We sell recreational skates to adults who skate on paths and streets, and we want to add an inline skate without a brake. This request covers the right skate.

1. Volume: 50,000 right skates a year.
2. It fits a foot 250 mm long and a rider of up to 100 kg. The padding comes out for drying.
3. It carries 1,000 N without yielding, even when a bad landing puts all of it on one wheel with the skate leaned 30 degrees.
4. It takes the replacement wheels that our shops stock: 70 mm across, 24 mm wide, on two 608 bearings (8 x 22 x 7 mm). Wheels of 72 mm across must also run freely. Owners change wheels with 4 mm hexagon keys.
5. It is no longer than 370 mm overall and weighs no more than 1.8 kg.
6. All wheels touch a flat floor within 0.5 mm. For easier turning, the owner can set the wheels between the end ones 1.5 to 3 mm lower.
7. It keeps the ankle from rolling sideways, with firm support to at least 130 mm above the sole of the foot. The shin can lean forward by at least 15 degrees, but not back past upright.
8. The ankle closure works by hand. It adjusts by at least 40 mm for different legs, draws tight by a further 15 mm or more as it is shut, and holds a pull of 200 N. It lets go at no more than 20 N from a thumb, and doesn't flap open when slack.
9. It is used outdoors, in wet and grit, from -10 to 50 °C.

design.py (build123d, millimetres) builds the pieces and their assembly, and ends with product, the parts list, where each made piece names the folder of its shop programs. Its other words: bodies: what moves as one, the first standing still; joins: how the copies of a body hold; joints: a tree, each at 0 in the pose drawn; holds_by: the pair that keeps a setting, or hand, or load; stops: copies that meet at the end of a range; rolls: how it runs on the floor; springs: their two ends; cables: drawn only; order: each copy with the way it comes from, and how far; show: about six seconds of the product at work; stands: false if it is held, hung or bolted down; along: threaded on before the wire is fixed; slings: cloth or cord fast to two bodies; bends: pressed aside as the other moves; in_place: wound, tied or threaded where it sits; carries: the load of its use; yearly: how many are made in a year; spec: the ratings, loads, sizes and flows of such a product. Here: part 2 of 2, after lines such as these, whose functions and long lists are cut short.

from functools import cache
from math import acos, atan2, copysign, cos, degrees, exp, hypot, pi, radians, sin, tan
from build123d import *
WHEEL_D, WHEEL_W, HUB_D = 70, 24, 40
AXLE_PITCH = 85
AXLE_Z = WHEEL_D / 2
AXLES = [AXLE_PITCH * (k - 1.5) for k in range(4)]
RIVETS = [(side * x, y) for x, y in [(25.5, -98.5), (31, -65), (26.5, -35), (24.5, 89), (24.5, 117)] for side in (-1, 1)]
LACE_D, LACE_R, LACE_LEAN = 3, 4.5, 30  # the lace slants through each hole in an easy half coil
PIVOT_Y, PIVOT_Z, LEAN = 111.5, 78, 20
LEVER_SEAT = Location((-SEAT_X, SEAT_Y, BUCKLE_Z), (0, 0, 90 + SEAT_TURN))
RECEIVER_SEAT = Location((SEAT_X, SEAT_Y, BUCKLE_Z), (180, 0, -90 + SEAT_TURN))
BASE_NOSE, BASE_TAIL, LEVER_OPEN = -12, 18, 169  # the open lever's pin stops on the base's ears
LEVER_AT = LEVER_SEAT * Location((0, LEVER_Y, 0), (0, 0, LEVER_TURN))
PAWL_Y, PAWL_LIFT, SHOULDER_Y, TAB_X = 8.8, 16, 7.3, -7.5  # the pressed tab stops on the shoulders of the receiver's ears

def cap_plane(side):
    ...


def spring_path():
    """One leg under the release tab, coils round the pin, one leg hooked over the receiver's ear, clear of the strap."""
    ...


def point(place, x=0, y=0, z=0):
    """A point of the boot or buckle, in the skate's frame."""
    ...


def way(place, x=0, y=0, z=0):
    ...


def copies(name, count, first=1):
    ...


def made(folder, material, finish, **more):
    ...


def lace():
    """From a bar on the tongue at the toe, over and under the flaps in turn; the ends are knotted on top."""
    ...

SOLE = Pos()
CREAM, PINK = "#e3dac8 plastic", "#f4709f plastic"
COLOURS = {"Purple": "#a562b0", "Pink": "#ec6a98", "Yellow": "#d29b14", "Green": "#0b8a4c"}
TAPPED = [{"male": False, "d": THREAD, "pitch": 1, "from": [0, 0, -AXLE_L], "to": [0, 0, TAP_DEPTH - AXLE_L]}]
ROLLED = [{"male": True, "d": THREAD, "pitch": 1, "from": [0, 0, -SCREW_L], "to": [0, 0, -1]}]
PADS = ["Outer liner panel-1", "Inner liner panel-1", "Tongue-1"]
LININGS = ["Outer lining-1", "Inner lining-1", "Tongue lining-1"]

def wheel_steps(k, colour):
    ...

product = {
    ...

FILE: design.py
    "pieces": {
        "Frame": made("frame", "PA6-GF30", CREAM),
        "Shell": made("shell", "TPU", CREAM),  # hard grade, 65 Shore D, as are the cuff and its caps
        "Frame rivet": made("frame_rivet", "cold-heading steel C10C", "zinc steel", set=True),
        "Rivet washer": {"bought": "zinc-plated washer ISO 7089 M3.5, 3.7 x 8 x 0.5", "material": "steel", "finish": "zinc steel"},
        "Hub": made("hub", "PA6-GF30", "#26242c plastic"),
        "Tyre": made("tyre", "TPU", "#2fb8d2 plastic"),  # 84 Shore A; injected round the hub instead of cast
        "Bearing inner ring": {"bought": "BEARING 608"},
        "Bearing outer ring": {"bought": "BEARING 608"},
        "Bearing spacer": made("bearing_spacer", "aluminium 6061-T6", "aluminium"),
        "Frame spacer": made("frame_spacer", "aluminium A380", "#33323d paint"),
        **{f"{name} axle": made("axle", "bolt steel 23MnB4", f"{tint} paint", threads=TAPPED) for name, tint in COLOURS.items()},
        **{f"{name} screw, thread lock": made("axle_screw", "bolt steel 23MnB4", f"{tint} paint", threads=ROLLED) for name, tint in COLOURS.items()},
        "Cuff": made("cuff", "TPU", CREAM),
        "Pivot rivet": made("pivot_rivet", "cold-heading steel C10C", "zinc steel", set=True),
        "Pivot washer": {"bought": "ISO7089 M6"},
        "Pivot cap": made("pivot_cap", "TPU", "#a571b3 plastic"),
        "Lever base": made("lever_base", "structural steel S355", "chrome"),
        "Receiver": made("receiver", "structural steel S355", "chrome"),
        "Buckle rivet": made("buckle_rivet", "cold-heading steel C10C", "nickel", set=True),
        "Lever": made("lever", "structural steel S355", "chrome"),
        "Lever grip": made("lever_grip", "PA6", PINK),
        "Lever rivet": made("lever_rivet", "cold-heading steel C10C", "nickel", set=True),
        "Cross pin": made("cross_pin", "cold-heading steel C10C", "nickel", set=True),
        "Strap": made("strap", "PA6", PINK, flexible=True),
        "Pawl": made("pawl", "stainless steel 420", "stainless steel"),
        "Release tab": made("release_tab", "PA6", PINK),
        "Pawl spring": made("pawl_spring", "stainless spring steel 301", "stainless steel", flexible=True),
        "Insole board": made("insole_board", "PP", "#3a3a3c plastic"),
        "Outer liner panel": made("outer_liner_panel", "foam", "#d8cdb8 plastic"),
        "Inner liner panel": made("inner_liner_panel", "foam", "#d8cdb8 plastic"),
        "Outer lining": made("outer_lining", "fabric", "#d8cdb8 plastic"),
        "Inner lining": made("inner_lining", "fabric", "#d8cdb8 plastic"),
        "Liner sole": made("liner_sole", "felt", "#8c8880 plastic"),
        "Tongue": made("tongue", "foam", "#d8cdb8 plastic"),
        "Tongue cover": made("tongue_cover", "fabric", "#d8cdb8 plastic"),
        "Tongue lining": made("tongue_lining", "fabric", "#d8cdb8 plastic"),
        "Footbed": made("footbed", "foam", "#b9a9c9 plastic"),
    },

    "bodies": {
        "frame": ["Frame-1"],
        **{f"wheel {k}": [f"Hub-{k}", f"Tyre-{k}", *copies("Bearing outer ring", 2, 2 * k - 1)] for k in range(1, 5)},
        "cuff": ["Cuff-1", *copies("Pivot cap", 2), "Lever base-1", "Receiver-1", *copies("Buckle rivet", 4), "Cross pin-2", "Pawl spring-1", "Strap-1"],
        "lever": ["Lever-1", "Lever grip-1", *copies("Lever rivet", 2), "Cross pin-1"],
        "pawl": ["Pawl-1", "Release tab-1"],
    },
    "joins": [
        *[[f"Frame rivet-{k}", f"Rivet washer-{k}", "stake"] for k in range(1, 11)],
        *[[f"Tyre-{k}", f"Hub-{k}", "overmould"] for k in range(1, 5)],
        *[[f"Bearing outer ring-{k}", f"Hub-{(k + 1) // 2}", "press"] for k in range(1, 9)],
        *[[f"Pivot rivet-{k}", f"Pivot washer-{k}", "stake"] for k in (1, 2)],
        *[[cap, "Cuff-1", "snap"] for cap in copies("Pivot cap", 2)],
        *[[f"Buckle rivet-{k}", "Lever base-1" if k < 3 else "Receiver-1", "stake"] for k in range(1, 5)],
        *[[rivet, "Lever-1", "stake"] for rivet in (*copies("Lever rivet", 2), "Cross pin-1")],
        ["Cross pin-2", "Receiver-1", "stake"],
        *[[f"{name} screw, thread lock-1", f"{name} axle-1", "glue"] for name in COLOURS],  # medium-strength thread locker; a hexagon key still undoes it
        ["Lever grip-1", "Lever-1", "overmould"],
        ["Release tab-1", "Pawl-1", "overmould"],
        *[[cloth, pad, "glue"] for cloth, pad in (*zip(LININGS, PADS), ("Tongue cover-1", PADS[2]))],
        [LININGS[0], LININGS[1], "sew"],  # at toe and heel
        *[[cloth, other, "sew"] for cloth in LININGS[:2] for other in ("Liner sole-1", "Tongue cover-1")],  # all round the sole; the tongue at its root
        ["Footbed-1", "Liner sole-1", "rests"],
    ],
    "joints": [
        *[{"name": f"wheel {k}", "type": "hinge", "on": "frame", "moves": f"wheel {k}", "at": [0, y, AXLE_Z], "axis": [1, 0, 0]} for k, y in enumerate(AXLES, 1)],
        # The leg leans the cuff: it slides over the shell and bends the liner, until its flaps come down on the instep.
        {"name": "lean", "type": "hinge", "on": "frame", "moves": "cuff", "at": point(SOLE, 0, PIVOT_Y, PIVOT_Z), "axis": [1, 0, 0], "range": [0, LEAN], "holds_by": "hand"},
        # The strap pulls inside the shut lever's pivot, which keeps it shut; with the strap slack, the cuff's jaws hold it.
        {"name": "lever", "type": "hinge", "on": "cuff", "moves": "lever", "at": point(LEVER_AT), "axis": way(LEVER_AT, z=1), "range": [0, LEVER_OPEN], "holds_by": ["Lever-1", "Cuff-1"]},
        # With the strap out, the pawl drops a little further, onto the receiver's rivet
        {"name": "pawl", "type": "hinge", "on": "cuff", "moves": "pawl", "at": point(RECEIVER_SEAT, y=PAWL_Y), "axis": way(RECEIVER_SEAT, z=1), "range": [0, PAWL_LIFT]},
    ],
    "stops": [
        {"joint": "lean", "at": 0, "between": ["Cuff-1", "Shell-1"]},
        {"joint": "lean", "at": LEAN, "between": ["Cuff-1", "Shell-1"]},
        {"joint": "lever", "at": 0, "between": ["Lever-1", "Cuff-1"]},
        {"joint": "lever", "at": LEVER_OPEN, "between": ["Cross pin-1", "Lever base-1"]},
        {"joint": "pawl", "at": 0, "between": ["Pawl-1", "Strap-1"]},
        {"joint": "pawl", "at": PAWL_LIFT, "between": ["Release tab-1", "Receiver-1"]},
    ],
    "slings": [["Strap-1", "cuff", "lever"]],  # pinned to the lever; its other end slides under the pawl, is held at any tooth, and comes out
    "bends": [[soft, "Cuff-1"] for soft in PADS[:2] + LININGS[:2]],
    "springs": [{"copy": "Pawl spring-1", "from": ["cuff", point(RECEIVER_SEAT, *spring_path() @ 1)], "to": ["pawl", point(RECEIVER_SEAT, *spring_path() @ 0)]}],
    "cables": [{"d": LACE_D, "finish": "#f2ecdf plastic", "through": lace()}],  # braided polyester lace
    "rolls": {"along": [0, -1, 0], "wheels": [[f"wheel {k}", f"Tyre-{k}"] for k in range(1, 5)]},
    "order": [
        {"put": ["Frame-1"]},
        {"put": ["Shell-1"], "from": [0, 0, 1], "travel": 30},
        {"put": ["Insole board-1"], "from": [0, 0, 1], "travel": 130},  # bent and slid in; its notches place the washers
        *[{"put": [f"Rivet washer-{k}"], "path": [way(SOLE, z=8), way(SOLE, -x, 70 - y), way(SOLE, z=110)]} for k, (x, y) in enumerate(RIVETS, 1)],
        {"put": copies("Frame rivet", 10), "from": way(SOLE, z=-1), "travel": 80},
        {"group": "cuff", "steps": [
            {"put": ["Cuff-1"]},
            {"put": ["Lever base-1"], "from": way(LEVER_SEAT, y=1), "travel": 20},
            {"put": copies("Buckle rivet", 2), "from": way(LEVER_SEAT, y=-1), "travel": 15},
            {"put": ["Receiver-1"], "from": way(RECEIVER_SEAT, y=1), "travel": 20},
            {"put": copies("Buckle rivet", 2, 3), "from": way(RECEIVER_SEAT, y=-1), "travel": 15},
            {"group": "lever", "steps": [{"put": ["Lever-1"]}, {"put": ["Lever grip-1"], "from": way(LEVER_AT, x=1), "travel": 15}]},  # moulded in place
            {"put": ["@lever"], "from": way(LEVER_SEAT, y=1), "travel": 25},
            {"put": ["Lever rivet-1"], "path": [way(LEVER_AT, z=7), way(LEVER_SEAT, y=20)]},
            {"put": ["Lever rivet-2"], "path": [way(LEVER_AT, z=-7), way(LEVER_SEAT, y=20)]},
            {"put": ["Strap-1"], "in_place": "threaded"},
            {"put": ["Cross pin-1"], "from": way(SOLE, z=-1), "travel": 35},
            {"group": "pawl", "steps": [
                {"put": ["Pawl-1"]},
                {"put": ["Release tab-1"], "from": way(RECEIVER_SEAT, z=1), "travel": 25},  # moulded in place
                {"put": ["Pawl spring-1"], "from": way(RECEIVER_SEAT, z=-1), "travel": 10}]},
            {"put": ["@pawl"], "from": way(RECEIVER_SEAT, y=1), "travel": 20},
            {"put": ["Cross pin-2"], "from": way(SOLE, z=1), "travel": 35}]},
        {"put": ["@cuff"], "from": way(SOLE, z=1), "travel": 60},
        *[step for k, side in ((1, -1), (2, 1)) for step in (
            {"put": [f"Pivot washer-{k}"], "path": [[-side * 25, 0, 0], [0, 0, 120]]},
            {"put": [f"Pivot rivet-{k}"], "from": [side, 0, 0], "travel": 20},
            {"put": [f"Pivot cap-{k}"], "from": way(cap_plane(side).location, z=1), "travel": 15})],
        *[step for k, colour in enumerate(COLOURS, 1) for step in wheel_steps(k, colour)],
        {"group": "outer", "steps": [{"put": [PADS[0]]}, {"put": [LININGS[0]], "from": [1, 0, 0], "travel": 60}]},
        {"group": "inner", "steps": [{"put": [PADS[1]]}, {"put": [LININGS[1]], "from": [-1, 0, 0], "travel": 60}]},
        {"group": "tongue", "steps": [{"put": [PADS[2]]}, {"put": [LININGS[2]], "from": [0, 1, -1], "travel": 40}, {"put": ["Tongue cover-1"], "from": [0, -1, 1], "travel": 40}]},
        {"group": "liner", "steps": [
            {"put": ["@outer"]},
            {"put": ["@inner"], "from": [1, 0, 0], "travel": 60},
            {"put": ["@tongue"], "from": way(SOLE, z=-1), "travel": 180},
            {"put": ["Liner sole-1"], "from": way(SOLE, z=-1), "travel": 20}]},
        {"put": ["@liner"], "from": [0, 0, 1], "travel": 200},  # squeezed in toe first
        {"put": ["Footbed-1"], "from": [0, 0, 1], "travel": 200},  # bent and slid in
    ],
    "show": [
        {"move": {"lever": 120}, "seconds": 1},
        {"move": {"pawl": PAWL_LIFT}, "seconds": 0.4},
        {"move": {"pawl": 0}, "seconds": 0.4},
        {"move": {"lever": 0}, "seconds": 1},
        {"move": {"lean": 8, "roll": 220}, "seconds": 1.6},
        {"move": {"lean": 0, "roll": 440}, "seconds": 1.6},
    ],
    "carries": [{"on": ["Footbed-1"], "newtons": 1000}],
    "spec": {"size": [None, 3 * AXLE_PITCH + WHEEL_D, None], "use": "vehicle, outdoor", "celsius": [-10, 50]},
    "stands": False,  # the skater's foot holds it upright
}
